Visit note: round robot vacuum cleaner and mop

The customer makes parts and small geared drives for household appliances. It now wants a complete floor robot that appliance brands can sell under their own names. It plans 100,000 a year and would like to run much of the robot on its own lines.

The robot sweeps, vacuums and mops in one pass, on hard floors and short carpet, among hair, grit and wet dust.

- Body: at most 355 mm across and 85 mm high, to get under furniture. Soft parts may reach further out. Nothing may stand proud of the top.
- Mass: at most 3.0 kg, empty.
- Payload: 250 g of water and dust. Room for at least 220 ml of dust and 180 ml of water. The user wants one trip to the sink for dust, water and cloth.
- Suction: 2,700 Pa in the strongest mode.
- Speed: at least 0.25 m/s.
- Running time: 1.5 hours in normal mode, at 22 W.
- Door strips: it crosses strips 7 mm high.
- It notices walls and chair legs anywhere on its front half, and stops at stairs, in daylight too.
- No water may drip while it stands still.

It must work with what the customer already has:

- Battery pack: 14.4 V, 2.6 Ah, 70 × 37 × 37 mm, 200 g. It may be reached only with a tool.
- Charging dock: two sprung contacts, 66 mm apart, 42 mm behind the robot's foremost point. They work from 6 to 12 mm above the floor.
- Adapter: 19 V, with a 5.5 × 2.1 mm plug.

**Design reasoning**

Full, the robot may weigh 3.25 kg at the brief's limit. I aim for 2.7 kg empty, so 2.95 kg or 29 N with its payload. Three things decide the layout: one trip to the sink, a low body, and wheels that keep their grip on a strip or with a wet cloth dragging behind.

**One drawer for dust, water and cloth**

A dust box lifted out from above would leave tank and cloth under the robot, and mean a second trip. I put everything into a drawer at the rear. A dust chamber of 114 × 65 mm stands in the middle, the tank wraps round it, and the mop holder hangs underneath on magnets. Below the filter the chamber is 31 mm high, which gives 230 ml, and the space beside the filter adds about 20. The tank has 5,070 mm² over 44.6 mm, or 226 ml; draft, finger grip and rounded skirt leave about 200.

The battery goes forward, 72 mm ahead of the axle. Beside a narrower drawer, some 85 mm behind the axle, it would shift the centre of mass back by 0.2/2.7 × 157 = 12 mm. I estimate that centre at only 9 mm ahead of the axle, so the nose would go light.

Water should flow only on command. The full tank gives a head of 45 mm, or 4.4 mbar, and the duckbill valves open at 10. A small air pump raises the tank to 20 mbar when the cloth needs water.

A closed tank would drip all the same: air that warms by 2 °C adds about 7 mbar, and 4.4 + 7 = 11.4 mbar opens the valves. So a PTFE membrane covers a 4 mm hole in the tank's top, and passes air but no water. At 20 mbar it lets out 50 ml a minute, a tenth of what the pump gives. Should all 226 ml of air warm by 2 °C within a minute, 1.5 ml has to leave, which takes only 0.6 mbar.

**Keeping the wheels on the floor**

With fixed wheels, a 7 mm strip under the caster would leave the robot standing on caster and mop edge. The wheels would hang 7 × 144/251 = 4 mm in the air. So each wheel sits on an arm that pivots 60 mm ahead of the axle and drops about 25 mm. A tension spring pulls 8.4 N at a height of 45.5 mm over the pivot, which presses the tyre down with 8.4 × 45.5/60 = 6.4 N; the arm's own weight brings it to about 7. The robot's weight should hold the arms on their upper stops, so that the 4 mm cloth is squeezed under a seat 3.5 mm above the floor.

The wheels are 65 mm across. Climbing a 7 mm edge puts the axle 20 mm behind it. Even with the whole weight on two wheels, each needs 14.5 N × 20 mm = 0.29 N m, against a peak of 0.3. A 370-size motor at 4,800 rpm through 55.6:1 turns the wheel at 86 rpm, or 0.29 m/s. The teeth grow from module 0.5 to 0.8 toward the axle. At peak the last pinion carries 25 N over 5 mm, about 25 MPa at a form factor of 0.25, which acetal bears. Acetal and nylon gears alternate, so that unlike plastics run together.

The motor stands ahead of the tyre, on the same side of the gear case. Inboard, the left one would meet the roller's motor: their axes are 24 mm apart and their radii add up to 26.

**A roller that follows the floor**

The roller is 40 mm across and 140 long, with bristle tufts and two rubber blades. It hangs in a head of its own that floats about 5 mm up and 1.5 down, under two springs. A silicone bellows joins the head to the drawer's inlet.

The motor has to lie outside the hood. A 2:1 gear pair over the 30.6 mm from the intermediate shaft would need a wheel of 20.4 mm radius on an axis 20 mm above the floor. A closed toothed belt of 16:32 spans it with a pulley half that size. With a 12:40 gear stage before it, 7,500 rpm becomes 1,125. The motor draws 10 W, which without losses would give 12.7 mN m, or 0.085 N m at the roller. I allow 0.05 for the work, so 59% must arrive, which a test of motor, gears and belt has to show.

Each side brush turns at about 150 rpm behind 40:1. It uses the wheel drive's pinion and first two gears, so those tools fill both drives.

**Suction under a low lid**

The impeller is 60 mm across and runs at 21,000 rpm. Its tip moves at 66 m/s, so ρu² is 5,200 Pa, and 2,700 Pa asks for 0.52 of that. One of 45 mm would have to reach 0.92, which I don't expect from backward-curved blades. The fan lies flat ahead of the drawer. A duct brings air from the filter to its eye; another leads it past the battery to slots in the bumper.

**Touch, stairs and dock**

The bumper carries the front half of skirt, window band and rim, so a wall meets nothing fixed within its 4 mm of travel. It floats on four posts in vee-shaped windows. A bronze leaf pushes it home, and a microswitch on each side reports a touch. Three infrared sensors look down. The nose sensor is 30 mm ahead of the caster's contact with the floor, which leaves 0.1 s at full speed. Their emitters are pulsed, so that daylight can be subtracted.

The charging pads sit flush with the underside, 9 mm up and 66 mm apart, 42 mm behind the nose. The adapter's jack is in the side wall.

**Pieces for 100,000 a year**

Nearly all structure is injection moulded, with 0.6° of draft and walls mostly of 1.6 to 3 mm. Chassis, bumper and ducts are ABS. Top shell, rim and container are PC-ABS. The lid is PC. Wheel and roller gear cases are PA6 with 30% glass, to hold shaft distances under load. Axles and caster stem are cold headed; pivot caps, charging pads and the bumper's leaf are stamped. Gaskets, blades and cloth are die cut. Motors, fan motor, pump, valves, tank vent, switches, bushes, belt and screws are bought.

The main board lies over the battery. Its sockets of one series and size share one pin-out, so a lead in the wrong socket does no harm. The wheel leads make a loop for the arm's drop.

**Building and opening it**

Wheel, brush and roller drives are built as units. Sensors, switches, caster, arms and roller head go into the chassis first, then brush drives, ducts, fan and main board. The top shell follows, the bumper slides on from the front, and the bottom cover traps it. Battery, door, brushes and drawer come last. The user can unclip the roller guard and tilt the roller out. The battery door has two screws.

**Check against the brief**

- Body: met, 321 mm across and 77 high, with nothing above the rim. Bristles reach further.
- Mass: not shown yet. My 2.7 kg against 3.0 is an estimate; the pieces' masses have to be added up and a sample weighed.
- Payload and volumes: met by calculation, about 250 ml of dust and 200 ml of water.
- One trip to the sink: met. There is no emptying door; dust is tipped out through the filter's opening.
- Speed: met at 14.4 V, with 0.29 m/s. It falls to 0.25 at 12.2 V or, under load, somewhat above; if the battery is run lower, a faster motor of the same torque is needed, since strips leave none to spare for faster gearing. Carpet is to be tested.
- Running time: 37.4 Wh/22 W = 1.7 h, met if the 22 W holds, which is to be tested. The strongest mode takes 46 W and lasts 0.8 h.
- Suction: to be tested.
- Strips: to be tested. Torque only just suffices, and two wheels climbing square on need a friction of 0.79 at the edge. If they slip, the tyres need a grippier compound.
- Touch: to be tested. Pushed square on its flank, the bumper has to climb its vee, and I estimate 11 N there against 3 to 7 N nearer the nose.
- Stairs: to be tested.
- No drip at rest: to be tested. With the vent, head and warming air come to 4.4 + 0.6 = 5 mbar, and the valves open at 10. But after a dose the tank's air keeps them open until its pressure has fallen, which takes up to about 4 s through the vent when the tank is nearly empty. The cloth has to hold what comes through. A stop straight after a dose has to be tested, with a splashed membrane too.
- Battery, dock and adapter: met. The screwed-shut bay is at least 70.9 × 37.9 × 38 mm, with a foam pad in its roof that the pack squeezes from 1.5 to 1 mm, the charging pads' 9 mm lies within 6 to 12, and the jack takes the plug.
- Floors and dirt: to be tested with hair, grit and wet dust. The cloth can't lift off short carpet; a lift must be added, or the buyer asked whether the holder may come off.
- Volume: the processes suit 100,000 a year. How much the customer's own lines can take is still to be asked.

One balance stays delicate. I estimate 17 N on the wheels when dry, against 14 N from the arms. A full tank leans more on the cloth and adds drag. The wheel load then has to be worked out before release; if the arms leave their stops, the wheel springs must be weaker.

design.py (build123d, millimetres) builds the pieces and their assembly, and ends with product, the parts list, where each made piece names the folder of its shop programs. Its other words: bodies: what moves as one, the first standing still; joins: how the copies of a body hold; joints: a tree, each at 0 in the pose drawn; stops: copies that meet at the end of a range; couples: gears, screws, belts and cables; followers: pushed along until they touch; rolls: how it runs on the floor; springs: their two ends; cables: drawn only; order: each copy with the way it comes from, and how far; show: about six seconds of the product at work; along: threaded on before the wire is fixed; bends: pressed aside as the other moves; limbs: a latch, tab or flap that bends as part of its piece; yearly: how many are made in a year; spec: the ratings, loads, sizes and flows of such a product; drives: what moves each axis; tools: tool points with their payload. Part 1 of 4:

FILE: design.py
"""Robot vacuum cleaner and mop. The nose points to -y; the robot's left is +x."""
import math
from collections import namedtuple
from functools import cache

from build123d import *


# Moulding and fits
WALL, THIN, DRAFT, SHUT_OFF = 2, 1.6, 0.6, 3  # faces along which steel shuts on steel lean more
PLAY, SLIP, TIGHT, CRUSH = 0.2, 0.06, 0.04, 0.2  # running play; play of captive pins; interference under a knurl, and of two mouldings
CORNER_R, THIN_R, ROOT_R = 1.2, 0.8, 0.6  # inside corners of thick and of thin walls, and the roots of ribs and bosses
SIDES = (1, -1)  # left, right
BIG_PILOT, BIG_HOLE, BIG_BOSS, BIG_RECESS = 2.35, 3.3, 6.4, 6.2  # for 2.9 thread-forming screws
TOWER_D, TOWER_BORE = 7.6, 4.2  # hollow posts of the chassis
SMALL_PILOT, SMALL_HOLE, SMALL_BOSS, SMALL_RECESS = 1.8, 2.5, 5, (4.8, 0.8)  # for 2.2 thread-forming screws

# Skin
TOP, RIDGE_R, RIM_R, RIM_Z, BEAD_R, SEAM_Z = 77, 152, 159, 70.5, 160, 60
BAND_R, BAND_IN, LEDGE_Z = 158, 155.2, 31
LEDGE_R, SKIRT_AT, SKIRT_R, SKIRT_RAMP, SHELL_WALL = 160.6, (147, 26.2), 13.5, 30, 2.4
RIM_FROM, RIM_LIP_Z, RIM_LAP, BRIM_R = 143, 73.6, 2.5, 147.5  # the front half of the rim is part of the bumper, and slides over the top shell's brim
LID_R, LID_Z, LID_T, DECK_Z = 138, 74, 3, 71
PANEL_W, PANEL_BACK, PANEL_BEVEL, PANEL_DEPTH = 102, 42, 1.4, 1
BUTTON_Y, BUTTON_D, BUTTON_PLAY, LAMP_Y, LAMP_D = -74, 18, 0.3, -108, 3
VENT_X, VENT_Z, VENT_PITCH, VENT_SLOT, VENT_SLOTS = (-98, -49), 35.2, 4, 2.2, 6
LID_PEGS = [(0, 0, 7), (0, 90, 4)]

# Underside and chassis
COVER_Z, COVER_TOP, FLOOR_Z, FLOOR_TOP, FLOOR_R, SPLIT_Y = 9, 12, 15, 18, 141, 4.5
BOWL_R, NOSE_FROM, NOSE_R, NOSE_Z, SPIGOT_Y, SPIGOT_D = 16, 135.5, 142.6, 11.5, -22, 10
BAY_X, BULKHEAD_Y, BULKHEAD_BACK, BAY_WALL, LEDGE_X = 68.7, 46, 49, 3.2, 57
DIRT_PORT, AIR_PORT = (50, 22.5, 39.5), (42, 61.5, 68)  # half width, bottom, top
BUMPER_GUIDES = [(58, -118), (133, -14)]
COVER_SCREWS = [(s * x, y) for x, y in [*BUMPER_GUIDES, (112, 62), (80, 110)] for s in SIDES]
SHELL_SCREWS = [(s * x, y) for x, y in [(28, -103), (138, 25), (96, 92)] for s in SIDES]
DOOR_SCREWS = [(57.5, -72), (-47.5, -72)]
RECESS_Z, GUIDE_D, DRIVER_D = 13, 9, 7
SEAL_GAP, SLEEVE, SEAL_WALL, LIP_BEND, FOLD = 2, 0.7, 0.6, 0.45, 9  # to latch, the container can be pushed 1 further into the lips, with some 5 N
BATTERY, BATTERY_Y, DOOR_Z, BATTERY_ROOF = (70, 37, 37), -72, 8.2, 48
PLUG, PLUG_AT, PLUG_ENDS, PLUG_ROOM_X = (9.7, 6.9), (43, -57.5), (-17, 7), 50.5
PAD_X, PAD_Y, PAD_W, PAD_L, PAD_T, PAD_TAB, PAD_LEGS, PAD_BARB = 33, -119, 18, 14, 0.4, 4, (11, 5.5), 0.3
PLATE_ANGLE, PLATE_R, PLATE_W, PLATE_Z, ROCKER_X, JACK_X, PANEL_Z = 25, 151, 48, 32, -8, 13, 46
RIB_R, RIB_Z, FLOOR_RIB_Z, WHEEL_WELL_Z = 133, 66, 37, 46

# Bumper, inside
BUMPER_TRAVEL, BUMPER_SIDE, BUMPER_SWING, BUMPER_CENTRE_Y = 4, (2.2, 2.7), 0.4, 160  # pushed from a flank, it moves sideways and back, up a vee steep enough to slide home
FLANGE_R, FLANGE_Z, FLANGE_T, FOOT_Z, WINDOW_Z, LOBE_X = 139, 12.3, 2.5, 10.8, 28, 127
BUMPER_SCREW_R, BUMPER_SCREW_ANGLES = 152.3, (11, 60, 84)
LEAF_HALF, LEAF_W, LEAF_T, LEAF_Z, LEAF_BEND, LEAF_SCREW_Y, LEAF_PEG_Y = 46, 12, 0.4, 48, 1, -127, -120.5
LEAF_ROOT, LEAF_SET, LEAF_FREE, LEAF_PRESS = 8, 6, 5, 0.4
SWITCH, PLUNGER_OUT, PLUNGER_OFF, PLUNGER_STROKE = (12.8, 5.8, 6.5), 4, 3.5, 3.5
PLUNGER_PRESS, LEAF_STEM, LEAF_DROP, LEAF_PEG_D = 3, 10, 2.5, 2
BUMP_AT, BUMP_AIM, BUMP_GAP, BUMP_FINGER = (91.5, -102.5), 20, 0.5, (-4, 3)
DROP_PLACES = [(136.6, 0), (137.8, 59.5), (137.8, -59.5)]  # radius, angle from the nose
DROP_BOARD, DROP_Z, DROP_EYE, DROP_PANE, DROP_WALL = (21, 8, 1.2), 23, 3.5, (4.4, 5), 1.2

# Gears: teeth, module
PINION_SHIFT, BACKLASH, FACE = 0.3, 0.1, 3
PINION = (12, 0.5)
FIRST = ((30, 0.5), (12, 0.5), 7)  # wheel, pinion, length
SECOND = ((40, 0.5), (12, 0.6), 7)
THIRD = ((32, 0.6), (12, 0.8), 8.8)
AXLE_GEAR, BRUSH_GEAR, JACK_GEAR = (30, 0.8), (58, 0.6), (40, 0.5)
GEAR_PIN, PIN_FLOOR, WHEEL_PIN, SHORT_PIN = 2, 1, 16, 12  # the pins lie captive between the floors of blind holes

# Motors of the frames 370, 500 and 385
Can = namedtuple("Can", "d length shaft pilot pilot_h screw screw_r")
WHEEL_CAN, BRUSH_CAN, ROLLER_CAN = Can(24.4, 30.8, 2, 6.5, 1.5, 3, 8.5), Can(32, 19.5, 2, 6.5, 1.5, 2.5, 8.5), Can(27.7, 38, 2.3, 10, 2.6, 2.5, 8)

# Drive wheels; places are (backward, upward) from the axle, heights run inward from the case's outer face
WHEEL_X, WHEEL_D, WHEEL_W, HUB_D, TREADS, TREAD_DEPTH = 115, 65, 16, 55, 36, 1.5
CASE_X, CASE_H, ARM_DROP = 105.5, 15.5, 24
PIVOT_Y, PIVOT_Z, PIVOT_D, PIVOT_BORE = -60, 20, 4, 4.1
WHEEL_MOTOR, WHEEL_CLOCK = (-46.5, 5), 90
WHEEL_LEVELS = {"pinion": 7.5, "first": 8.2, "second": 14.8, "third": 11.2, "output": 2.6}
WHEEL_CASE_SCREWS = [(-27, -11.5), (-55, 11), (4, 16.5)]
FINGER, PEG_D, PEG_H = (14.5, 27.6), 4.4, 13.5
LUG_D, LUG_FLAT, LUG_LIP = 3.6, 1.3, (2.7, 2, 1.5)  # the spring's peg on the arm; reach, width and thickness of its lip
SPRING_X, SPRING_Z, SPRING_POST_Y, SPRING_D, SPRING_WIRE = 95, 65.5, 43, 6, 0.6
AXLE_D, AXLE_END_D, AXLE_FROM, AXLE_TO, WHEEL_BUSH, INNER_BUSH = 5, 4.6, -17.2, 16, (5, 8, 4), 12.3
ENCODER_T, ENCODER_D, ENCODER_PLUG, TERMINAL_R, MAGNET, MAGNET_GAP = 1.2, 23, 16, 9, (14, 2.5), 3.2
CAP_SCREW_OFF, CAP_W, CAP_T, CAP_TAIL, PIVOT_PIN = 5.5, 7.6, 1.2, 3.6, 28
CLIP_SHAFT, CLIP_GROOVE, CLIP_W, CLIP_RECESS = 4, 3.2, 0.65, (16, 2.1)  # for E-clips DIN 6799 3.2
LIFT_X = 94

# Side brushes
BRUSH_AT, BRUSH_R, BRUSH_ARM_Z, BRUSH_ARM_R, BRUSH_POSE = (96, -88), 72, 6.5, 22, 26
BRUSH_MOTOR, BRUSH_TOP, BRUSH_CASE_H = (-20, 11), 40.5, 12.5
BRUSH_LEVELS = {"pinion": 4.5, "first": 5, "second": 11.6, "output": 8}  # down from the case's top
BRUSH_EARS, BRUSH_TUBE_D, BRUSH_TUBE_Z, BRUSH_SHAFT, STUB, STUB_Z = [(-33, 25.5), (-15, -23.5)], 10.6, 13, 7, 4.8, 7

# Caster
CASTER_Y, CASTER_TRAIL, CASTER_D, CASTER_W, FORK_D, WELL_D, WELL_Z, STEM_D, STEM_BOSS_Z = -112, 5, 22, 12, 33, 35, 27.7, 4, 36
FORK_RIM_Z, SKID_HALF, SKID_Z, SKID_FLAT = 12.5, 14, 4, (-3, 8)

# Roller head; places are (backward, upward) from the roller's axis
ROLLER_Y, ROLLER_HALF, CORE_D, CORE_BORE, CORE_HOLLOW, BRISTLE_R, BLADE_R, BLADE_T = 15, 70, 19, 14.6, 11, 20, 20, 1
TUFTS, TUFT_PITCH, TUFT_D, TUFT_DEPTH, TUFT_SWEEP = 20, 6.3, 2.5, 2.5, 3
HOOD_R, HOOD_IN, HOOD_HALF, HOOD_DEPTH, HOOD_LEDGE = 23.3, 20.8, 72.6, 14, 0.8
HEAD_PIVOT_Y, HEAD_ARM_W, HEAD_TOE, HEAD_DROP, HEAD_FLOAT, HEAD_BAY = -45, 3.6, 4, 1.5, 4.8, (-27.8, 30.5)
MOUTH_HALF, OUTLET_END, OUTLET_WALL, OUTLET_BEAD = 16, 27, 2.5, (1, 0.6)
HEAD_SPRING_X, HEAD_SPRING_D, HEAD_SPRING_WIRE, HEAD_SEAT, HEAD_PEG = 58, 8.4, 0.5, 24, (6.8, 3)
HEAD_SCREWS, HEAD_SADDLE_X, HOOK_X = [(-40, 0), (25.5, 0)], 65, 60.5
BELT_LENGTH, BELT_PITCH, BELT_W, BELT_AT, PULLEYS = 110, 2, 4, 6.4, (16, 32)  # closed belt 110-2GT
JACK_AT, DRIVE_CASE_H, DRIVE_CASE_SCREWS, ROLLER_BUSH = 2.9, 11.3, [(-47, 26), (9, 14)], (8, 11, 4)
BEARING_CAP, CAP_LUG, IDLE_PIN, END_HUB, END_FLANGE, END_PLAY = (11, 5), (7, 2, 1.4), 4, 1, 1.5, 0.2
ROLLER_STUB, ROLLER_STUB_R, ROLLER_LAND, ROLLER_TILT_PLAY = 6.2, 1.2, 4, 0.45

# Fan
FAN_AT, SCROLL_Z, SCROLL_TOP, SCROLL_R, THROAT, THROAT_END = (-16, -22), 50, 60.1, (32.5, 46), 26, -34
IMPELLER_D, IMPELLER_Z, BLADE_H, BLADES, EYE_D = 60, 52.2, 5, 7, 28
FAN_EARS, FAN_PLATE_Z, FAN_SCREW_R, FAN_SCREW_ANGLES = [(40, -19), (-62.5, -3)], 39, 19, (30, 150, 270)
DUCT_TOP, DUCT_END, FAN_PINS = 70.8, 44.5, [(19, -7 - 2 * k) for k in range(4)]
EXHAUST_EAR = (-35, -108.5)

# Container and mop
BIN_X, BIN_Y, BIN_Z, BIN_TOP, BIN_DECK, BIN_HEAD, BIN_WALL, BIN_EDGE_R = 68.3, 50.8, 12.3, 59.3, 61.5, 70.1, 2.2, 2.5
DUST_X, DUST_BACK, FILTER, FILTER_Y, FILTER_Z = 57, 118, (100, 50), 86, 46
FILL_AT, FILL_D, NOZZLE_AT, VALVE_HOLE = (38, 137), 10, (62.5, 54), 3
MEMBRANE_AT, MEMBRANE, MEMBRANE_HOLE = (-38, 137), (10, 0.5), 4  # the tank's vent; diameter and thickness
COVER_HALF, COVER_BACK, COVER_SEAT, HEPA_Z, HEPA_T = 66.5, 121, 62.6, 52, 10
FILTER_GASKET_T, BEAD, GRIP, GRIP_Z = 1.5, (0.5, 0.6), (19, 141), (27, 37)
LATCH_Y, LATCH_Z, LATCH_W, LATCH_T, CATCH_X, CATCH_Y, CATCH_PLAY, THUMB = 128, 66, 16, 1.4, 23, 151, 0.1, (17, 141)
COVER_PEGS, MOP_PEGS, DRIPS = [(s * 59, 112) for s in SIDES], [(s * 45, 128) for s in SIDES], [(s * 22, 128) for s in SIDES]
CATCH_MAGNET, COVER_MAGNETS, MOP_MAGNETS = (6, 3), [(s * 60, y) for y in (60, 101) for s in SIDES], [(s * 45, 98) for s in SIDES]
MOP_Z, MOP_R, MOP_HALF, MOP_Y, MOP_TAPES = 3.5, 142, 122, 68, [(s * 70, 86) for s in SIDES]
CLOTH_T, CLOTH_EDGE, CLOTH_BEND, CLOTH_FLAP, SKI, SKI_TOP = 4, 2, 10, 5.5, 25, 8.5
PUMP_AT, PUMP_W, PUMP_L = (80.2, 58), 16, 38

# Boards
BOARD_Z, BOARD_T, BOARD_X, BOARD_BACK, BOARD_WING, BOARD_R = 57, 1.6, 57, -62.5, (80, -96), 147
BOARD_SCREWS = [(s * x, y) for x, y in [(30, -76), (16, -127)] for s in SIDES]
KEY_BOARD, KEY_Z, KEY_SCREWS, KEY_TRAVEL = (9, -114, -54, 1.2), 65.8, [(0, -59), (0, -90)], 0.3
SOCKETS = {  # on the main board: x, y, and 1 on top, -1 underneath or 0 lying on top with its mouth to the rear
    "battery": (19, -68, 0), "switch": (30.2, -68, 0), "fan": (40.5, -66.5, 1), "roller": (50.6, -68, 0), "jack": (39, -75.5, 1), "pump": (46, -76.5, 1),
    "left lift": (53, -75, 1), "left brush": (53, -83, 1), "left wheel": (64, -100.5, 1), "left drop": (74, -100.5, 1),
    "right lift": (-53, -75, 1), "right brush": (-53, -83, 1), "right wheel": (-64, -100.5, 1), "right drop": (-74, -100.5, 1),
    "key": (-42, -112, 1), "pads": (28, -122, -1), "nose drop": (7, -132, -1), "left bump": (76.2, -105.4, 1), "right bump": (-76.2, -105.4, 1)}
KEY_PLUG, DROP_PLUG = (-4.5, -100), 7.3


def polar(r, angle, about=(0, 0)):
    return about[0] + r * math.cos(math.radians(angle)), about[1] + r * math.sin(math.radians(angle))


def bearing(a, b):
    return math.degrees(math.atan2(b[1] - a[1], b[0] - a[0]))


def meet(a, ra, b, rb):
    """The point ra from a and rb from b, to the left of the line from a to b."""
    d = math.dist(a, b)
    return polar(ra, bearing(a, b) + math.degrees(math.acos((ra * ra + d * d - rb * rb) / (2 * ra * d))), a)


def centres(one, other):
    return (one[0] + other[0]) * one[1] / 2


def phases(places, meshes):
    """How far each gear of a train is turned, so that every tooth faces a gap."""
    turns = [0]
    for a, b, (driver, driven) in zip(places, places[1:], meshes):
        line = bearing(a, b)
        turns.append(line + 180 + 180 / driven[0] - (turns[-1] - line) * driver[0] / driven[0])
    return turns


def lean(height):
    return height * math.tan(math.radians(DRAFT))


# Sizes that follow
AXLE_Z, BOARD_TOP, FLANGE_TOP, PANEL_T = WHEEL_D / 2, BOARD_Z + BOARD_T, FLANGE_Z + FLANGE_T, LID_T - PANEL_DEPTH
PIVOT, LUG = (PIVOT_Y, PIVOT_Z - AXLE_Z), (PIVOT_Y, SPRING_Z - AXLE_Z)
LANDING = polar(math.dist(PIVOT, FINGER), bearing(PIVOT, FINGER) - ARM_DROP, (PIVOT_Y, PIVOT_Z))
WHEEL_MESHES = [(PINION, FIRST[0]), (FIRST[1], SECOND[0]), (SECOND[1], THIRD[0]), (THIRD[1], AXLE_GEAR)]
WHEEL_FIRST, WHEEL_THIRD = polar(centres(*WHEEL_MESHES[0]), -38, WHEEL_MOTOR), polar(centres(*WHEEL_MESHES[3]), 185)
WHEEL_SECOND = meet(WHEEL_FIRST, centres(*WHEEL_MESHES[1]), WHEEL_THIRD, centres(*WHEEL_MESHES[2]))
WHEEL_TRAIN = [WHEEL_MOTOR, WHEEL_FIRST, WHEEL_SECOND, WHEEL_THIRD, (0, 0)]
WHEEL_HULL = [(0, 0, 15.5), (*WHEEL_SECOND, 13.2), (*WHEEL_MOTOR, 14), (*WHEEL_CASE_SCREWS[2], 3.4), (*WHEEL_CASE_SCREWS[0], 3.4)]
BRUSH_MESHES = [(PINION, FIRST[0]), (FIRST[1], SECOND[0]), (SECOND[1], BRUSH_GEAR)]
BRUSH_FIRST = polar(centres(*BRUSH_MESHES[0]), 225, BRUSH_MOTOR)
BRUSH_SECOND = meet((0, 0), centres(*BRUSH_MESHES[2]), BRUSH_FIRST, centres(*BRUSH_MESHES[1]))
BRUSH_TRAIN = [BRUSH_MOTOR, BRUSH_FIRST, BRUSH_SECOND, (0, 0)]
BRUSH_HULL = [(0, 0, 20.5), (*BRUSH_MOTOR, 14), (*BRUSH_FIRST, 10.6), (*BRUSH_SECOND, 13)]
BRUSH_CLOCK, BRUSH_RIM = bearing(BRUSH_MOTOR, BRUSH_FIRST) + 90, BRUSH_TOP - BRUSH_CASE_H
PULLEY_R = [teeth * BELT_PITCH / 2 / math.pi for teeth in PULLEYS]
BELT_SLACK = BELT_LENGTH - math.pi * sum(PULLEY_R)
BELT_SPAN = (BELT_SLACK + math.sqrt(BELT_SLACK ** 2 - 8 * (PULLEY_R[1] - PULLEY_R[0]) ** 2)) / 4
TIP_R = [r - 0.25 for r in PULLEY_R]
JACK = polar(BELT_SPAN, 148)
ROLLER_MOTOR = polar(centres(PINION, JACK_GEAR), 158, JACK)
DRIVE_HULL = [(0, 0, 14), (*JACK, 13.2), (*ROLLER_MOTOR, 14), (*DRIVE_CASE_SCREWS[1], 3.4), (*DRIVE_CASE_SCREWS[0], 3.4)]
DRIVE_CLOCK = bearing(ROLLER_MOTOR, JACK) + 90
HEAD_SPRINGS, HEAD_SEAT_Z = [(s * HEAD_SPRING_X, ROLLER_Y) for s in SIDES], PIVOT_Z + HEAD_SEAT
HEAD_PEG_EDGE = (ROLLER_Y + HEAD_PEG[0] / 2 - HEAD_PIVOT_Y, HEAD_SEAT + HEAD_PEG[1])
HEAD_STOP_Z = PIVOT_Z + polar(math.hypot(*HEAD_PEG_EDGE), bearing((0, 0), HEAD_PEG_EDGE) + HEAD_FLOAT)[1]
SADDLES = [(s * x, y) for x, y in [(CASE_X - CASE_H - PLAY - CAP_W / 2, PIVOT_Y), (CASE_X + PLAY + CAP_W / 2, PIVOT_Y), (HEAD_SADDLE_X, HEAD_PIVOT_Y)] for s in SIDES]
SADDLE_Z, PIN_X = PIVOT_Z + PIVOT_D / 2, CASE_X - CASE_H / 2
BUMPER_SCREWS = [polar(BUMPER_SCREW_R, s * a - 90) for a in BUMPER_SCREW_ANGLES for s in SIDES]
LEAF_RISE = (LEAF_HALF - LEAF_ROOT) * math.tan(math.radians(LEAF_SET))
LEAF_Y = LEAF_RISE - math.sqrt((BAND_IN + LEAF_PRESS) ** 2 - LEAF_HALF ** 2)
LEAF_REACH = LEAF_PEG_Y + 3 - LEAF_Y
DROP_FRAMES = [Location((*polar(r, a - 90), 0), (0, 0, a if a >= 0 else a + 180)) for r, a in DROP_PLACES]
PLATE_FRAME = Location((0, 0, 0), (0, 0, PLATE_ANGLE))
LIFT_Y, LIFT_Z = LANDING[0] + PLUNGER_OFF, LANDING[1] - PEG_D / 2 + PLUNGER_PRESS - PLUNGER_OUT - SWITCH[2]
SPRING_LENGTH, PAD_CATCH, PAD_Z = SPRING_POST_Y - PIVOT_Y - (PEG_D + LUG_D) / 2, COVER_TOP - COVER_Z + 0.05, COVER_Z + PAD_T
BUMPER_FLOAT = [(0, 0.1), BUMPER_SIDE, (0, BUMPER_TRAVEL - 0.1), (-BUMPER_SIDE[0], BUMPER_SIDE[1])]
HEAD_GAP = (ROLLER_Y + HEAD_BAY[0] - HEAD_PIVOT_Y) * math.tan(math.radians(HEAD_DROP))
FAN_POSTS = [(FAN_AT[0] + x, FAN_AT[1] + y) for x, y in FAN_EARS]
BRUSH_POSTS = [(s * (BRUSH_AT[0] + x), BRUSH_AT[1] + y) for x, y in BRUSH_EARS for s in SIDES]
ADD, CUT = Mode.ADD, Mode.SUBTRACT


# Outlines
def rect(x0, x1, y0, y1, r=0):
    with BuildSketch() as s:
        with Locations(((x0 + x1) / 2, (y0 + y1) / 2)):
            RectangleRounded(abs(x1 - x0), abs(y1 - y0), r) if r else Rectangle(abs(x1 - x0), abs(y1 - y0))
    return s.sketch


def pads(places, w, h, r=0):
    with BuildSketch() as s:
        with Locations(*places):
            RectangleRounded(w, h, r) if r else Rectangle(w, h)
    return s.sketch


def discs(places, d):
    with BuildSketch() as s:
        with Locations(*[tuple(p) for p in places]):
            Circle(d / 2)
    return s.sketch


def disc(d, x=0, y=0):
    return discs([(x, y)], d)


def poly(*points):
    """A face through (x, y) corners; a corner given as [x, y] is the middle of an arc between its neighbours."""
    with BuildSketch() as s:
        with BuildLine():
            for k, p in enumerate(points):
                q = points[(k + 1) % len(points)]
                if isinstance(q, list):
                    ThreePointArc(p, tuple(q), points[(k + 2) % len(points)])
                elif not isinstance(p, list):
                    Line(p, q)
        make_face()
    face = s.sketch.face()
    return Sketch([face if face.normal_at().Z > 0 else -face])


def hull(circles, grow=0):
    """The outline of a band drawn tight round circles (x, y, r)."""
    outer = [max(circles, key=lambda c: polar(1, a)[0] * c[0] + polar(1, a)[1] * c[1] + c[2]) for a in range(0, 360, 3)]
    ring = [c for k, c in enumerate(outer) if c != outer[k - 1]]
    leave = [bearing(a, b) - math.degrees(math.acos((a[2] - b[2]) / math.dist(a[:2], b[:2]))) for a, b in zip(ring, ring[1:] + ring[:1])]
    points = []
    for k, c in enumerate(ring):
        start, sweep = leave[k - 1], (leave[k] - leave[k - 1]) % 360
        points += [polar(c[2] + grow, start, c), list(polar(c[2] + grow, start + sweep / 2, c)), polar(c[2] + grow, start + sweep, c)]
    return poly(*points)


def bar(a, b, w):
    return hull([(*a, w / 2), (*b, w / 2)])


def teeth_outline(gear):
    """Involute teeth of 20 degrees; pinions are shifted out, wheels in."""
    teeth, module = gear
    shift, angle = PINION_SHIFT if teeth < 17 else -PINION_SHIFT, math.radians(20)
    pitch = teeth * module / 2
    base, tip, root = pitch * math.cos(angle), pitch + module * (0.9 + shift), pitch - module * (1.25 - shift)
    involute = lambda a: math.tan(a) - a
    half = lambda r: math.degrees((math.pi / 2 + 2 * shift * math.tan(angle) - BACKLASH) / teeth + involute(angle) - involute(math.acos(min(base / r, 1))))
    foot = max(base, root)
    flank = [(r, half(r)) for r in ([root] if base > root + 0.05 else []) + [foot, (foot + tip) / 2, tip]]
    points = []
    for k in range(teeth):
        for way, rows in ((-1, flank), (1, flank[::-1])):
            points += [(list if row is flank[-2] else tuple)(polar(row[0], k * 360 / teeth + way * row[1])) for row in rows]
    return poly(*points)


def pulley_outline(k):
    with BuildSketch() as s:
        Circle(TIP_R[k])
        with PolarLocations(TIP_R[k] - 0.15, PULLEYS[k], start_angle=180 / PULLEYS[k]):
            Circle(0.6, mode=CUT)
    return s.sketch


# Features
def drafted(outline, z0, z1, draft=DRAFT, at=Plane.XY):
    """Solids of an outline from z0 to z1 on a plane, which narrow toward z1 by the draft."""
    way, solids = Vector(0, 0, 1 if z1 > z0 else -1), []
    for face in outline.faces():
        solid = Solid.extrude(face.moved(Location((0, 0, z0))), way * abs(z1 - z0))
        if draft:
            solid = solid.draft([f for f in solid.faces() if abs(f.normal_at().Z) < 0.5], Plane((0, 0, z0), z_dir=way), draft)
        solids.append(solid.moved(at.location))
    return solids


def pad(outline, z0, z1, draft=DRAFT, at=Plane.XY):
    add(drafted(outline, z0, z1, draft, at))


def pocket(outline, z0, z1, draft=DRAFT, at=Plane.XY):
    add(drafted(outline, z0, z1, draft, at), mode=CUT)


def hole(outline, z0, z1, at=Plane.XY):
    pocket(outline, z0, z1, 0, at)


def turned(*points, mode=ADD):
    """A profile of (radius, z) revolved about z."""
    revolve(Plane.XZ * poly(*points), Axis.Z, mode=mode)


def blend(builder, r, where=lambda at: True):
    """Rounds the sharp inside corners of what is built so far, or those whose middle lies in a given region."""
    sides, corners = {}, []
    for face in builder.faces():
        for edge in face.edges():
            sides.setdefault(edge, []).append(face)
    for edge, faces in sides.items():
        if len(faces) == 2 and where(at := edge @ 0.5) and faces[0].normal_at(at).cross(faces[1].normal_at(at)).dot(edge % 0.5) < -0.1:
            corners.append(edge)
    fillet(corners, r)


def rooted(r, outline, z0, z1):
    """A rib that stands on a face at z0, with its root rounded."""
    with BuildPart() as p:
        pad(offset(outline, r + 0.2, kind=Kind.INTERSECTION, mode=Mode.PRIVATE), z0, z0 - math.copysign(0.5, z1 - z0), 0)
        pad(outline, z0, z1)
        blend(p, r)
    add(p.part)


def lead_in(places, d, z, way):
    """Chamfers the mouths of holes that start at z and run in the given way."""
    add([Solid.make_cone(d / 2 + 0.3, d / 2 - 0.1, 0.4, Plane((*p, z), z_dir=(0, 0, way))) for p in places], mode=CUT)


def skirt(z, inset=0):
    """From a foot at z: the ramp that rides up a sill, a round, and the upright under the ledge."""
    r = SKIRT_R - inset
    knee = polar(r, SKIRT_RAMP - 90, SKIRT_AT)
    return (knee[0] - (knee[1] - z) / math.tan(math.radians(SKIRT_RAMP)), z), knee, list(polar(r, -30, SKIRT_AT)), polar(r, 0, SKIRT_AT), (LEDGE_R - inset, LEDGE_Z)


def rim():
    """The outside of the rim, from the lid over the ridge down to the bead, and its inside back again."""
    outer = [(LID_R + 1, LID_Z), (RIDGE_R - 1, TOP), (RIDGE_R, TOP), (RIM_R, RIM_Z), (RIM_R + 0.15, SEAM_Z + 1.8), (BEAD_R - 0.02, SEAM_Z + 0.9), (BEAD_R, SEAM_Z)]
    return outer, [(RIM_R - 2.1, SEAM_Z), (RIM_R - 2.5, RIM_Z - 1.2), (RIDGE_R - 0.9, TOP - 2.7), (LID_R + 1.2, DECK_Z)]


def port_outline(port, grow=0):
    return rect(-port[0] - grow, port[0] + grow, port[1] - grow, port[2] + grow, 1.5 + grow)


def round_port(port, *points):
    """A profile of (distance out from the port's edge, z) swept round the port."""
    path = port_outline(port).face().outer_wire()
    outward = (path % 0).cross(Vector(0, 0, 1))
    sweep(Plane(path @ 0, x_dir=outward, z_dir=outward.cross(Vector(0, 0, 1))) * poly(*points), path)


def float_room(d, *places):
    """What the bumper leaves open round something fixed, to float past it."""
    return hull([(place[0] - x, place[1] - y, d / 2) for place in places for x, y in BUMPER_FLOAT])


def bump_frame(s, x=0, y=0):
    """At a bump switch: x runs outboard from the plunger, y inward from the switch's face."""
    return Location((s * BUMP_AT[0], BUMP_AT[1]), (0, 0, s * BUMP_AIM)) * Location((s * x, y))


def at_bump(s, x0, x1, y0, y1):
    return bump_frame(s) * rect(s * x0, s * x1, y0, y1)


def motor_screws(can, centre, clock):
    return [polar(s * can.screw_r, clock, centre) for s in SIDES]


def motor_holes(can, centre, clock):
    return disc(can.pilot + 0.1, *centre) + discs(motor_screws(can, centre, clock), can.screw + 0.2)


def ribbed_pockets(places, w, h):
    """Pockets for bodies of w by h, which crush six ribs as they go in."""
    ribs = [(s * (w / 2 + 0.5), t * h / 4 * (h > w)) for s in SIDES for t in SIDES] + [(s * w / 4 * (w > h), t * (h / 2 + 0.5)) for s in SIDES for t in SIDES]
    return pads(places, w + PLAY, h + PLAY) - discs({(x + u, y + v) for x, y in places for u, v in ribs}, 1 + CRUSH)


def drop_outlines(x0, x1, half, r=0.6):
    return Sketch([frame * rect(x0, x1, -half, half, r).face() for frame in DROP_FRAMES])


def wheel_openings():
    shapes = [rect(s * (CASE_X - CASE_H - 2 * WALL - 0.4), s * (CASE_X + 1), PIVOT_Y + 5, 19) + rect(s * (CASE_X - CASE_H - PLAY), s * (CASE_X + PLAY), PIVOT_Y - 5, 0)
              + rect(s * (CASE_X - 3), s * (WHEEL_X + WHEEL_W / 2 + 1.3), -AXLE_Z - 1.5, AXLE_Z + 3, 2) for s in SIDES]
    front, back = (ROLLER_Y + y for y in HEAD_BAY)
    head = rect(-HOOD_HALF - 7.5, HOOD_HALF + 1, front, back, 2) + rect(HOOD_HALF - 0.4, CASE_X - 5, -31, 19) + rect(0, HOOD_HALF + 15, 0, back)
    return shapes[0] + shapes[1] + head


ALONG_Y = Plane((0, 0, 0), x_dir=(1, 0, 0), z_dir=(0, -1, 0))  # outlines in x and z; heights are -y


# Body
def bulkhead_ports():
    """What the rear slide of the chassis forms: the dirt port, the air port and the nozzle's hole."""
    return port_outline(DIRT_PORT, SLEEVE) + port_outline(AIR_PORT) + disc(4, *NOZZLE_AT)


def bowl(r, outside):
    """A quarter round from the floor up to the ledge."""
    return (outside - r, LEDGE_Z - r), list(polar(r, -45, (outside - r, LEDGE_Z))), (outside, LEDGE_Z)


def chassis_skin():
    return (0, FLOOR_Z), *bowl(BOWL_R, BAND_R), (BAND_R - lean(SEAM_Z - LEDGE_Z), SEAM_Z)


def pedestals(grow=0):
    """The feet of the chassis that carry the charging pads."""
    return pads([(s * PAD_X, PAD_Y) for s in SIDES], PAD_W + 4.4 + 2 * grow, PAD_L + 1 + 2 * grow, THIN_R + THIN + grow)


def wheel_well(s, start, front=-26, inner=None):
    """The walls outside and behind a wheel, and with inner that ahead of it, which reaches in so far."""
    outer, back = WHEEL_X + WHEEL_W / 2 + 1.5, SPRING_POST_Y - 1.4
    with BuildSketch() as well:
        add(rect(s * outer, s * (outer + 2.8), front, back) + rect(s * start, s * (outer + 2.8), back, back + 2.8))
        if inner:
            add(rect(s * inner, s * (outer + 1), front, front + 2.4))
        for x, r in ((outer, CORNER_R + 0.3), (outer + 2.8, CORNER_R + 3.1)):
            fillet(well.vertices().filter_by(lambda v: abs(v.X - s * x) < 0.01 and (inner or v.Y > 0)), r)
    return well.sketch


def cap_outline(tail=CAP_TAIL):
    return rect(-CAP_W / 2, CAP_W / 2, -CAP_SCREW_OFF, tail) + disc(CAP_W, 0, -CAP_SCREW_OFF)


def bay_outline():
    return rect(-BAY_X, BAY_X, BULKHEAD_BACK, 200, CORNER_R + lean(DECK_Z - FLOOR_Z) / 2)


def battery_bay(grow=0):
    """With a pocket at its side for the plug and the battery's lead."""
    half_x, half_y = BATTERY[0] / 2 + 0.8 + grow, BATTERY[1] / 2 + 0.8 + grow
    with BuildSketch() as s:
        add(rect(-half_x, half_x, BATTERY_Y - half_y, BATTERY_Y + half_y) + rect(0, PLUG_ROOM_X + grow, BATTERY_Y - 8 - grow, BATTERY_Y + half_y))
        fillet(s.vertices(), 2 + grow / 2)
    return s.sketch


@cache
def make_chassis():
    posts, lifts = [(s * SPRING_X, SPRING_POST_Y) for s in SIDES], [(s * LIFT_X, LIFT_Y) for s in SIDES]
    shell_posts, roof = ((SHELL_SCREWS[:2], BOARD_Z), (SHELL_SCREWS[2:], BOARD_TOP)), BATTERY_ROOF + 1.8
    tower_tops = ((BOARD_SCREWS[2:], BOARD_Z), (FAN_POSTS, SCROLL_Z), ([EXHAUST_EAR], SCROLL_Z - THIN))
    with BuildPart() as p:
        turned(*chassis_skin(), (BAND_IN + lean(SEAM_Z - LEDGE_Z), SEAM_Z), *bowl(LEDGE_Z - FLOOR_TOP, BAND_IN)[::-1], (0, FLOOR_TOP))
        # the blocks of the container bay, the battery bay and the caster well
        pad(rect(-BAY_X - BAY_WALL, BAY_X + BAY_WALL, BULKHEAD_Y, BAND_R), FLOOR_Z, SEAM_Z)
        pad(battery_bay(SHELL_WALL), FLOOR_TOP, roof)
        fillet(p.faces().filter_by(lambda f: abs(f.center().Z - roof) < 0.01 and f.normal_at().Z > 0.99).edges(), THIN_R + THIN)
        pad(disc(WELL_D + 2 * WALL, 0, CASTER_Y), FLOOR_TOP, WELL_Z + WALL)
        turned(*chassis_skin(), (0, SEAM_Z), mode=Mode.INTERSECT)
        blend(p, CORNER_R, lambda at: at.Y > 0)
        blend(p, WALL / 2)
        # ribs of the rear quarters, and the channels of the side plate
        (_, rib_y), rib_xs = SHELL_SCREWS[4], (SPRING_X, COVER_SCREWS[4][0])
        pad(pads([(s * x, (SPRING_POST_Y + rib_y) / 2) for x in rib_xs for s in SIDES], 2.4, rib_y - SPRING_POST_Y) + pads([(s * (SPRING_X + 20), rib_y) for s in SIDES], 40, 2.4), FLOOR_Z, FLOOR_RIB_Z)
        pad(PLATE_FRAME * pads([(PLATE_R + 1, s * (PLATE_W / 2 - 0.5)) for s in SIDES], 10, 4.4), FLOOR_Z, SEAM_Z)
        pad(PLATE_FRAME * rect(PLATE_R - WALL - 0.4, PLATE_R + 0.4, -PLATE_W / 2, PLATE_W / 2), FLOOR_Z, PLATE_Z)
        turned(*chassis_skin(), (0, SEAM_Z), mode=Mode.INTERSECT)
        # wheel wells, the pump's cradle, posts and bosses
        for s in SIDES:
            pad(wheel_well(s, SPRING_X), FLOOR_TOP, WHEEL_WELL_Z)
            pad((disc(2 * FLOOR_R - 0.4) - disc(2 * FLOOR_R - 5.2)) & rect(s * 100, s * 150, -26, 14), FLOOR_TOP, 56)
        pad(pads([(PUMP_AT[0] + PUMP_W / 2 + 0.9, PUMP_AT[1] + 9)], THIN, 16), FLOOR_TOP, FLOOR_TOP + 10)
        pad(discs(posts, 9), FLOOR_TOP, SPRING_Z - SPRING_D / 2 - 0.5)
        for places, top in shell_posts:
            pad(discs(places, 10.6), FLOOR_TOP, top)
        for places, top in tower_tops:
            pad(discs(places, TOWER_D), FLOOR_TOP, top)
        pad(bar(EXHAUST_EAR, SHELL_SCREWS[1], 6.6), FLOOR_TOP, SCROLL_Z - THIN)
        pad(discs(COVER_SCREWS + DOOR_SCREWS, BIG_BOSS), FLOOR_TOP, 25)
        pad(discs(BRUSH_POSTS, BIG_BOSS), FLOOR_TOP, BRUSH_RIM - WALL)
        pad(discs(BOARD_SCREWS[:2], BIG_BOSS), roof, BOARD_Z)
        pad(disc(8, 0, CASTER_Y), WELL_Z + WALL, STEM_BOSS_Z)
        pad(disc(BIG_BOSS, 0, LEAF_SCREW_Y) + rect(-1.3, 1.3, LEAF_SCREW_Y, LEAF_PEG_Y + 1.6), WELL_Z + WALL, LEAF_Z)
        blend(p, ROOT_R)
        # ribs that stiffen the floor
        for ribs in (rect(-38, 60, -38.8, -37.2), *(rect(x - THIN / 2, x + THIN / 2, -49, -13) for x in (-30, 6, 44))):
            rooted(ROOT_R, ribs, FLOOR_TOP, 23)
        # the front is open for the bumper; the container bay with its ports, and the slot of the side plate
        pocket(rect(-200, 200, -200, SPLIT_Y) - disc(2 * FLOOR_R), FLOOR_Z, SEAM_Z, -DRAFT)
        rise = lean(SEAM_Z - FLOOR_Z)
        pad(rect(rise - BAY_X - BAY_WALL, BAY_X + BAY_WALL - rise, BULKHEAD_Y + rise, BULKHEAD_BACK + 1), SEAM_Z, DECK_Z)
        pocket(bay_outline(), FLOOR_Z, DECK_Z, -DRAFT)
        hole(bulkhead_ports(), -BULKHEAD_BACK - 1, 1 - BULKHEAD_Y, ALONG_Y)
        pocket(PLATE_FRAME * rect(PLATE_R - WALL - 0.12, PLATE_R + 0.12, -PLATE_W / 2 - 0.15, PLATE_W / 2 + 0.15), PLATE_Z, SEAM_Z, -DRAFT)
        pocket(PLATE_FRAME * rect(PLATE_R + 1, 170, 3 - PLATE_W / 2, PLATE_W / 2 - 3), PLATE_Z + 2, SEAM_Z, -DRAFT)
        # battery bay and caster well, both open below
        for outline, top, r in ((battery_bay(), BATTERY_ROOF, THIN_R), (disc(WELL_D, 0, CASTER_Y), WELL_Z, WALL / 2)):
            with BuildPart(mode=CUT) as room:
                pad(outline, FLOOR_Z, top)
                fillet(room.edges().group_by(Axis.Z)[-1], r)
        hole(pads([PLUG_AT], PLUG[0] + 0.1, PLUG[1] + 0.1), BATTERY_ROOF, SCROLL_Z)  # cut-out of a 3-way panel plug of 3 mm pitch
        hole(disc(STEM_D + PLAY, 0, CASTER_Y), WELL_Z, STEM_BOSS_Z)
        lead_in([(0, CASTER_Y)], STEM_D + PLAY, WELL_Z, 1)
        pad(disc(LEAF_PEG_D, 0, LEAF_PEG_Y), LEAF_Z, LEAF_Z + 1.5)
        hole(disc(BIG_PILOT, 0, LEAF_SCREW_Y), WELL_Z + WALL, LEAF_Z)
        # arm stops, and the pegs of the wheel springs
        for s in SIDES:
            pad(rect(s * (LIFT_X + 5.5), s * (LIFT_X + 8), LANDING[0] - 3, LANDING[0] + 3), FLOOR_TOP, LANDING[1] - PEG_D / 2)
        pocket(discs(posts, 5), FLOOR_Z, SPRING_Z - SPRING_D / 2 - 2.5)
        pad(discs(posts, PEG_D), SPRING_Z - SPRING_D / 2 - 0.5, DECK_Z - 0.3)
        # saddles of the pivots, each with a fence that keeps its cap from turning
        for place in SADDLES:
            pad(Pos(*place) * cap_outline(CAP_TAIL + 1.3), FLOOR_TOP, SADDLE_Z + CAP_T)
        hole(pads([(x, y - CAP_SCREW_OFF) for x, y in SADDLES], CAP_W + 1, 2 * (CAP_SCREW_OFF + CAP_TAIL + 0.1)), SADDLE_Z, SADDLE_Z + CAP_T)
        pocket(pads([(s * PIN_X, PIVOT_Y) for s in SIDES], PIVOT_PIN + PLAY, PIVOT_D), PIVOT_Z - PIVOT_D / 2, SADDLE_Z, -DRAFT)
        pocket(pads(SADDLES[4:], CAP_W + 1, PIVOT_D), PIVOT_Z - PIVOT_D / 2, SADDLE_Z, -DRAFT)
        hole(discs([(x, y - CAP_SCREW_OFF) for x, y in SADDLES], BIG_PILOT), FLOOR_Z, SADDLE_Z)
        # pockets of the switches and the drop sensors
        pad(pads(lifts, SWITCH[1] + 2.8, SWITCH[0] + 2.8), FLOOR_TOP, LIFT_Z + 3)
        hole(ribbed_pockets(lifts, SWITCH[1], SWITCH[0]), LIFT_Z, FLOOR_TOP + 3)
        for s in SIDES:
            seat = bump_frame(s, -PLUNGER_OFF, SWITCH[2] / 2)
            pad(seat * pads([(0, 0)], SWITCH[0] + 2.8, SWITCH[2] + 2.8), FLOOR_Z, FLOOR_TOP + 1.7)
            hole(seat * ribbed_pockets([(0, 0)], SWITCH[0], SWITCH[2]), FLOOR_TOP, FLOOR_TOP + 3)
            pocket(at_bump(s, BUMP_FINGER[0] - 2, BUMP_FINGER[1] + 3.5, -10, 0.2), FLOOR_Z, FLOOR_TOP + 2, -DRAFT)
        length, width, thickness = DROP_BOARD
        pad(drop_outlines(-length / 2 - 1.3, length / 2 + 1.3, width / 2 + 1.3), FLOOR_Z, DROP_Z + thickness)
        hole(drop_outlines(-length / 2 - 0.1, length / 2 + 0.1, width / 2 + 0.1), DROP_Z, DROP_Z + thickness)
        for x0, x1 in ((1 - length / 2, -DROP_EYE - DROP_WALL / 2), (DROP_WALL / 2 - DROP_EYE, length / 2 - 1)):  # a wall keeps the emitter's light from the receiver
            pocket(drop_outlines(x0, x1, width / 2 - 0.6), DROP_Z, FLOOR_Z)
        # the bores of the posts and bosses
        for places, top in tower_tops:
            pocket(discs(places, TOWER_BORE), FLOOR_Z, top - 10.5)
            hole(discs(places, BIG_PILOT), top - 9, top)
        hole(discs(BOARD_SCREWS[:2], BIG_PILOT), BATTERY_ROOF, BOARD_Z)
        hole(discs(BRUSH_POSTS, BIG_PILOT), FLOOR_TOP, BRUSH_RIM - WALL)
        hole(discs(COVER_SCREWS + DOOR_SCREWS, BIG_PILOT), FLOOR_Z, 23.3)
        for places, top in shell_posts:
            pocket(discs(places, 7), FLOOR_Z, top - WALL)
            hole(discs(places, BIG_HOLE + 0.6), top - WALL, top)
        # a ring and a fork locate the top shell
        pad(discs(SHELL_SCREWS[2:4], 9.4) - discs(SHELL_SCREWS[2:3], BIG_BOSS + PLAY) - pads(SHELL_SCREWS[3:4], 12, BIG_BOSS + PLAY), BOARD_TOP, BOARD_TOP + 1.5)
        # the pedestals of the charging pads, and the spigot that locates the bottom cover
        pad(pedestals(), FLOOR_Z, PAD_Z)
        pad(disc(SPIGOT_D, 0, SPIGOT_Y), FLOOR_Z, COVER_Z)
        blend(p, ROOT_R, lambda at: abs(at.Z - FLOOR_Z) < 0.01 and abs(at.X) < LEDGE_X and BOARD_SCREWS[2][1] - 1 < at.Y < 0)
        with BuildPart(mode=CUT) as cups:
            pad(pedestals(-THIN), FLOOR_TOP, PAD_Z + COVER_TOP - COVER_Z)
            fillet(cups.edges().group_by(Axis.Z)[0], ROOT_R)
        hole(pads([(s * PAD_X + t * (PAD_W / 2 - PAD_T / 2 - 0.2), PAD_Y) for s in SIDES for t in SIDES], 1.2, PAD_TAB + 0.1), PAD_Z, FLOOR_Z)
        pocket(disc(SPIGOT_D / 2, 0, SPIGOT_Y), FLOOR_TOP, COVER_TOP)
        # openings
        hole(wheel_openings(), FLOOR_Z, FLOOR_TOP + CORNER_R)
        hole(pads([(HOOD_HALF - 3.5, ROLLER_Y + HEAD_SCREWS[0][0])], 8, SMALL_BOSS + 2), FLOOR_TOP - 1.5, FLOOR_TOP)
        hole(discs([(s * BRUSH_AT[0], BRUSH_AT[1]) for s in SIDES], BRUSH_TUBE_D + 0.1), FLOOR_Z, FLOOR_TOP)
    return p.part


def screw_cups(places, z):
    """Cups that rise to the chassis floor and sink the heads of screws."""
    pad(discs(places, GUIDE_D), z + 1, FLOOR_Z)
    pocket(discs(places, BIG_RECESS + 0.1), z, RECESS_Z)
    hole(discs(places, BIG_HOLE), RECESS_Z, FLOOR_Z)


def door_outline(grow=0):
    return rect(DOOR_SCREWS[1][0] - 6.5 - grow, DOOR_SCREWS[0][0] + 6.5 + grow, BATTERY_Y - 19.6 - grow, BATTERY_Y + 21 + grow, 5 + grow)


@cache
def make_bottom_cover():
    with BuildPart() as p:
        turned((0, COVER_Z), *skirt(COVER_Z), *skirt(COVER_TOP, SHELL_WALL)[::-1], (0, COVER_TOP))
        pocket(rect(-200, 200, -200, SPLIT_Y) + rect(-BAY_X, BAY_X, 0, 200), COVER_TOP, LEDGE_Z, -DRAFT)
        # the nose is a ramp, which begins above the foot of the bumper
        with BuildPart(mode=CUT):
            turned((NOSE_FROM, COVER_Z), (NOSE_R, NOSE_Z), (NOSE_R, COVER_TOP), (LEDGE_R, COVER_TOP), (LEDGE_R, COVER_Z))
            hole(rect(-200, 200, SPLIT_Y, 200), COVER_Z, COVER_TOP)
        hole(rect(-LEDGE_X, LEDGE_X, BULKHEAD_BACK + 8, 200, 5) + rect(-BAY_X, BAY_X, 116, 200), COVER_Z, COVER_TOP)
        screw_cups(COVER_SCREWS, COVER_Z)
        pad(rect(-BAY_X - BAY_WALL, BAY_X + BAY_WALL, BULKHEAD_Y, 112) - rect(-BAY_X, BAY_X, BULKHEAD_BACK, 200), COVER_TOP, FLOOR_Z)
        pad(door_outline(2.2) + disc(WELL_D + 2 * THIN, 0, CASTER_Y), COVER_TOP, FLOOR_Z)
        pad(pads([(0, y) for y in (-40, -28, -16)], 150, 1.2) + pads([(s * 100, y) for y in (48, 78) for s in SIDES], 30, 1.2), COVER_TOP, FLOOR_Z)
        pad(pads([(s * (LEDGE_X + BAY_X) / 2, 83) for s in SIDES], WALL, 58, 0.9), COVER_TOP, BIN_Z, 0)  # the container slides on these runners
        hole(discs(SHELL_SCREWS, DRIVER_D), COVER_Z, FLOOR_TOP)
        hole(door_outline(0.3), COVER_Z, COVER_TOP)
        hole(door_outline(0.3), COVER_TOP, FLOOR_Z)
        pocket(disc(WELL_D + 0.2, 0, CASTER_Y), COVER_Z, FLOOR_Z)
        pocket(wheel_openings(), COVER_Z, FLOOR_Z)
        hole(discs([(s * BRUSH_AT[0], BRUSH_AT[1]) for s in SIDES], 14), COVER_Z, COVER_TOP)
        # each eye of a drop sensor has a window of its own, and a rib carries the wall between them down
        for t in SIDES:
            hole(drop_outlines(t * DROP_WALL / 2 - DROP_EYE, t * (DROP_WALL / 2 + DROP_PANE[0]) - DROP_EYE, DROP_PANE[1] / 2), COVER_Z, COVER_TOP)
        pad(drop_outlines(-DROP_WALL / 2 - DROP_EYE, DROP_WALL / 2 - DROP_EYE, DROP_PANE[1] / 2 + 0.8, 0), COVER_TOP, FLOOR_Z, 0)
        hole(pedestals(0.3) + disc(SPIGOT_D + 0.3, 0, SPIGOT_Y), COVER_Z, COVER_TOP)
    return p.part


@cache
def make_battery_door():
    with BuildPart() as p:
        pad(door_outline(), DOOR_Z + 1.8, DOOR_Z)
        chamfer(p.edges().group_by(Axis.Z)[0], 1)
        pad(pads([(s * (BATTERY[0] / 2 + 1.5), BATTERY_Y) for s in SIDES], THIN, 30), DOOR_Z + 1.8, FLOOR_Z - 0.3)
        screw_cups(DOOR_SCREWS, DOOR_Z)
        blend(p, ROOT_R, lambda at: at.Z < RECESS_Z - 1)
    return p.part


@cache
def make_battery_pad():
    with BuildPart() as p:
        pad(pads([(0, 0)], 50, 16, 2), 0, 1.5, 0)
    return p.part

@cache
def make_top_shell():
    outer, inner = rim()
    brim_z, front = RIM_LIP_Z - 2 * PLAY, -AXLE_Z - 4
    with BuildPart() as p:
        turned((0, LID_Z), *outer, *inner, (0, DECK_Z))
        blend(p, CORNER_R, lambda at: math.hypot(at.X, at.Y) > BRIM_R and at.Z > RIB_Z)
        # in front the rim gives way to a brim, over which the bumper slides
        pad((disc(2 * BRIM_R) - disc(2 * LID_R)) & rect(-200, 200, -200, SPLIT_Y + 2), DECK_Z, LID_Z, 0)
        # ribs and the container's catches
        with BuildPart():
            ribs = disc(2 * RIB_R + 1.3) - disc(2 * RIB_R - 1.3)
            ribs += [Rot(0, 0, a) * rect(RIB_R, RIM_R - 1, -0.65, 0.65) for a in range(PLATE_ANGLE % 15, 360, 15)]
            pad(ribs - rect(-BAY_X - 6, BAY_X + 6, 0, 200), TOP - 1, RIB_Z)
            pad(pads([(s * CATCH_X, CATCH_Y + THIN / 2) for s in SIDES], 7, THIN), TOP - 1, RIM_Z)
            turned((0, SEAM_Z), (0, DECK_Z + 1), (LID_R + 1, DECK_Z + 1), (RIDGE_R - 0.5, TOP - 1.2), (RIM_R - 1, RIM_Z - 0.5), (RIM_R - 1, SEAM_Z), mode=Mode.INTERSECT)
        with BuildPart(mode=CUT):
            turned((LID_R + 0.6, LID_Z), (LID_R + 0.7, brim_z), (BRIM_R - 0.1, brim_z), (BRIM_R, DECK_Z), (BRIM_R - 2, SEAM_Z), (BEAD_R + 1, SEAM_Z), (BEAD_R + 1, TOP + 1), (LID_R + 0.6, TOP + 1))
            pocket(rect(-200, 200, SPLIT_Y, 200), SEAM_Z, TOP + 1)
        # bosses, and the stops of the wheel arms
        pad(discs(SHELL_SCREWS, BIG_BOSS + 0.2), DECK_Z + WALL, BOARD_TOP)
        pad(discs(KEY_SCREWS, SMALL_BOSS), DECK_Z, KEY_Z + KEY_BOARD[3])
        stops = [(s * (CASE_X - 3.5), FINGER[0]) for s in SIDES]
        pad(pads(stops, 6, WALL) + pads(stops, WALL, 9), DECK_Z, AXLE_Z + FINGER[1] + PEG_D / 2)
        blend(p, ROOT_R, lambda at: at.Z < DECK_Z + 0.1 and math.hypot(at.X, at.Y) < BRIM_R or RIB_Z - 0.1 < at.Z < LID_Z + 1 and at.Y > 2 * SPLIT_Y and abs(at.X) > BAY_X)
        pocket(rect(-THUMB[0] - 0.5, THUMB[0] + 0.5, THUMB[1] - 0.5, 200), RIM_Z - 1, TOP, -DRAFT)  # the notch for the latch's button
        pocket(rect(-BAY_X - 0.2, BAY_X + 0.2, CATCH_Y - 14, 200) - disc(2 * RIDGE_R + 5.4), RIM_Z, SEAM_Z, -3)
        # the upper halves of the wheel wells
        for s in SIDES:
            rooted(CORNER_R, wheel_well(s, SPRING_X + 7, front, CASE_X + 0.5), DECK_Z, WHEEL_WELL_Z + 0.5)
            rooted(ROOT_R, poly(*[(s * (CASE_X + x), y) for x, y in ((-1.3, front + 1.5), (0.9, front + 1.5), (-0.6, 4), (-2.8, 4))]), DECK_Z, 55.5)  # it runs away from the tyre
        hole(discs(SHELL_SCREWS, BIG_PILOT), BOARD_TOP, DECK_Z)
        hole(discs(KEY_SCREWS, SMALL_PILOT), KEY_Z, DECK_Z + 2)
        # pegs that guide the roller head's springs and end its travel
        pad(discs(HEAD_SPRINGS, HEAD_PEG[0]), DECK_Z, HEAD_STOP_Z, 4)
        pocket(discs(HEAD_SPRINGS, 4.4), LID_Z, HEAD_STOP_Z + WALL, 3.5)
        hole(disc(BUTTON_D + 4.4, 0, BUTTON_Y) + disc(LAMP_D + 0.3, 0, LAMP_Y) + [disc(d + PLAY, x, y) for x, y, d in LID_PEGS], DECK_Z, LID_Z)
        hole(disc(LAMP_D + 3.4, 0, LAMP_Y), LID_Z - 1, LID_Z)
    return p.part


@cache
def make_lid():
    with BuildPart() as p:
        pad(disc(2 * LID_R), LID_Z, LID_Z + LID_T, 3)
        # the control panel is sunk behind a bevel
        half = PANEL_W / 2
        with BuildSketch() as panel:
            add(poly((-half, -200), (half, -200), (half, PANEL_BACK - 12), [0, PANEL_BACK], (-half, PANEL_BACK - 12)))
            fillet(panel.vertices().group_by(Axis.Y)[-1], 14)
        pocket(panel.sketch, LID_Z + LID_T, LID_Z + PANEL_T, math.degrees(math.atan(PANEL_BEVEL / PANEL_DEPTH)))
        pad(Sketch([disc(d, x, y).face() for x, y, d in LID_PEGS]), LID_Z, LID_Z - WALL)
        hole(disc(BUTTON_D + 0.5, 0, BUTTON_Y) + disc(LAMP_D + 0.1, 0, LAMP_Y), LID_Z, TOP)
    return p.part


@cache
def make_button():
    with BuildPart() as p:
        pad(disc(BUTTON_D + 3), -BUTTON_PLAY - 1.1, -BUTTON_PLAY)
        pad(disc(BUTTON_D), -BUTTON_PLAY, PANEL_T + 0.2)
        chamfer(p.edges().sort_by(Axis.Z)[-1], 0.5)
        pocket(disc(BUTTON_D - 3), -BUTTON_PLAY - 1.1, 0.6)
        pad(disc(3), 0.6, -2.7)
    return p.part


@cache
def make_light_guide():
    with BuildPart() as p:
        pad(disc(LAMP_D + 2), -1, 0)
        pad(disc(LAMP_D), 0, PANEL_T)
        pad(disc(LAMP_D), -1, -5.5)
    return p.part


@cache
def make_side_plate():
    with BuildPart() as p:
        pad(rect(-PLATE_W / 2, PLATE_W / 2, PLATE_Z, RIB_Z - 0.1), -WALL, 0)
        hole(pads([(ROCKER_X, PANEL_Z)], 19.1, 12.8), -WALL, 0)  # cut-out of a 21 x 15 rocker switch
        hole(disc(8.2, JACK_X, PANEL_Z), -WALL, 0)  # M8 thread of a 5.5 x 2.1 jack
    return p.part


@cache
def make_charging_pad():
    half, r = PAD_W / 2, PAD_T
    with BuildPart() as p:
        pad(rect(2 * r - half, half - 2 * r, -PAD_L / 2, PAD_L / 2, 1), -PAD_T, 0, 0)
        for s, leg in zip(SIDES, PAD_LEGS):
            corner = (s * (half - 2 * r), r)
            arc = lambda radius: list(polar(radius, -90 + s * 45, corner))
            pad(poly((corner[0], -r), arc(2 * r), (s * half, r), (s * half, leg), (s * (half - r), leg), (s * (half - r), r), arc(r), (corner[0], 0)), -PAD_TAB / 2, PAD_TAB / 2, 0, ALONG_Y)
            barb = poly((-PAD_TAB / 2 - PAD_BARB, PAD_CATCH), (PAD_TAB / 2 + PAD_BARB, PAD_CATCH), (PAD_TAB / 2, PAD_LEGS[1]), (-PAD_TAB / 2, PAD_LEGS[1]))
            pad(barb, s * (half - r), s * half, 0, Plane.YZ)
    return p.part


@cache
def make_drop_sensor_window():
    """x = 0 is the middle of the wall between the sensor's two eyes."""
    near, half = DROP_WALL / 2 + 0.05, DROP_PANE[1] / 2 - 0.05
    with BuildPart() as p:
        pad(rect(near, near + DROP_PANE[0] - 0.1, -half, half, 0.6), 0, -1.2)
        pad(rect(near, near + DROP_PANE[0] + 1.5, -half, half, 0.6), 0, 1.2)
    return p.part


# Bumper
@cache
def make_bumper():
    guides, foot = [(s * x, y) for x, y in BUMPER_GUIDES for s in SIDES], NOSE_R + BUMPER_TRAVEL + 0.3
    skin = (foot, FLANGE_Z), (foot, FOOT_Z), *skirt(FOOT_Z)
    with BuildPart() as p:
        # bosses for the window's screws, and the fingers that press the switches
        pad(discs(BUMPER_SCREWS, SMALL_BOSS + 0.2), FLANGE_TOP, WINDOW_Z)
        for s in SIDES:
            face = -PLUNGER_OUT - BUMP_GAP
            pad(at_bump(s, *BUMP_FINGER, face - THIN, face) + at_bump(s, -THIN / 2, THIN / 2, face - 22, face - 1), FLANGE_TOP, FLOOR_TOP + SWITCH[1] - 0.8)
        turned((0, FLANGE_Z), *skirt(FLANGE_Z, 1), (0, LEDGE_Z), mode=Mode.INTERSECT)
        turned((FLANGE_R, FLANGE_Z), *skin, *skirt(FLANGE_TOP, WALL)[::-1], (FLANGE_R, FLANGE_TOP))
        # lobes whose windows let it float on four posts, and centre it in their vees; those beside the wheels are open
        for (x, y), reach in zip(guides, (0, 0, LOBE_X, LOBE_X)):
            lobe = float_room(GUIDE_D + 5, (x, y)) + bar((x, y - 2), (x * 1.06, y * 1.06 - 2), GUIDE_D + 8)
            pad(lobe & disc(2 * NOSE_R) & rect(math.copysign(reach, x), 2 * x, -200, 0), FLANGE_Z, FLANGE_TOP, 0)
            hole(float_room(GUIDE_D + 0.3, (x, y)), FLANGE_Z, FLANGE_TOP)
        pocket(rect(-200, 200, 0, 200), LEDGE_Z, FOOT_Z)
        # notches round the drop sensors and the brush shafts
        for frame in DROP_FRAMES:
            hole(float_room(8, *[tuple((frame * Location((s * DROP_PANE[0] - DROP_EYE, 0))).position) for s in SIDES]), FLANGE_Z, FLANGE_TOP)
        for s in SIDES:
            hole(float_room(14.4, (s * BRUSH_AT[0], BRUSH_AT[1])), FLANGE_Z, FLANGE_TOP)
        hole(discs(BUMPER_SCREWS, SMALL_PILOT), WINDOW_Z - 6, WINDOW_Z)
    return p.part


@cache
def make_bumper_rim():
    """It laps over the top of the window."""
    outer, inner = rim()
    lap = BAND_R - lean(SEAM_Z - WINDOW_Z) + 0.05
    with BuildPart() as p:
        turned(*outer, (lap, SEAM_Z), (lap - 0.05, SEAM_Z + RIM_LAP), (inner[0][0] - 0.1, SEAM_Z + RIM_LAP), *inner[1:])
        blend(p, CORNER_R, lambda at: at.Z > RIB_Z and at.Z < TOP - 1)
        hole(disc(2 * RIDGE_R - 4), DECK_Z, RIM_LIP_Z)
        hole(disc(2 * RIM_FROM), RIM_LIP_Z, TOP)
        pocket(rect(-200, 200, 0, 200), SEAM_Z, TOP, -DRAFT)
    return p.part


def vent_slots():
    return pads([(sum(VENT_X) / 2, VENT_Z + k * VENT_PITCH) for k in range(VENT_SLOTS)], VENT_X[1] - VENT_X[0], VENT_SLOT, 0.6)


@cache
def make_bumper_window():
    with BuildPart() as p:
        pad((disc(2 * BAND_R) - disc(2 * BAND_IN)) & rect(-200, 200, -200, 0), WINDOW_Z, SEAM_Z + RIM_LAP)
        lugs = Sketch([bar((x, y), (x * 1.04, y * 1.04), 6).face() for x, y in BUMPER_SCREWS]) & disc(BAND_R + BAND_IN)
        pad(lugs, WINDOW_Z, WINDOW_Z + WALL)
        hole(discs(BUMPER_SCREWS, SMALL_HOLE + 0.3), WINDOW_Z, WINDOW_Z + WALL)
        pocket(vent_slots(), BAND_R, 110, DRAFT, ALONG_Y)
    return p.part
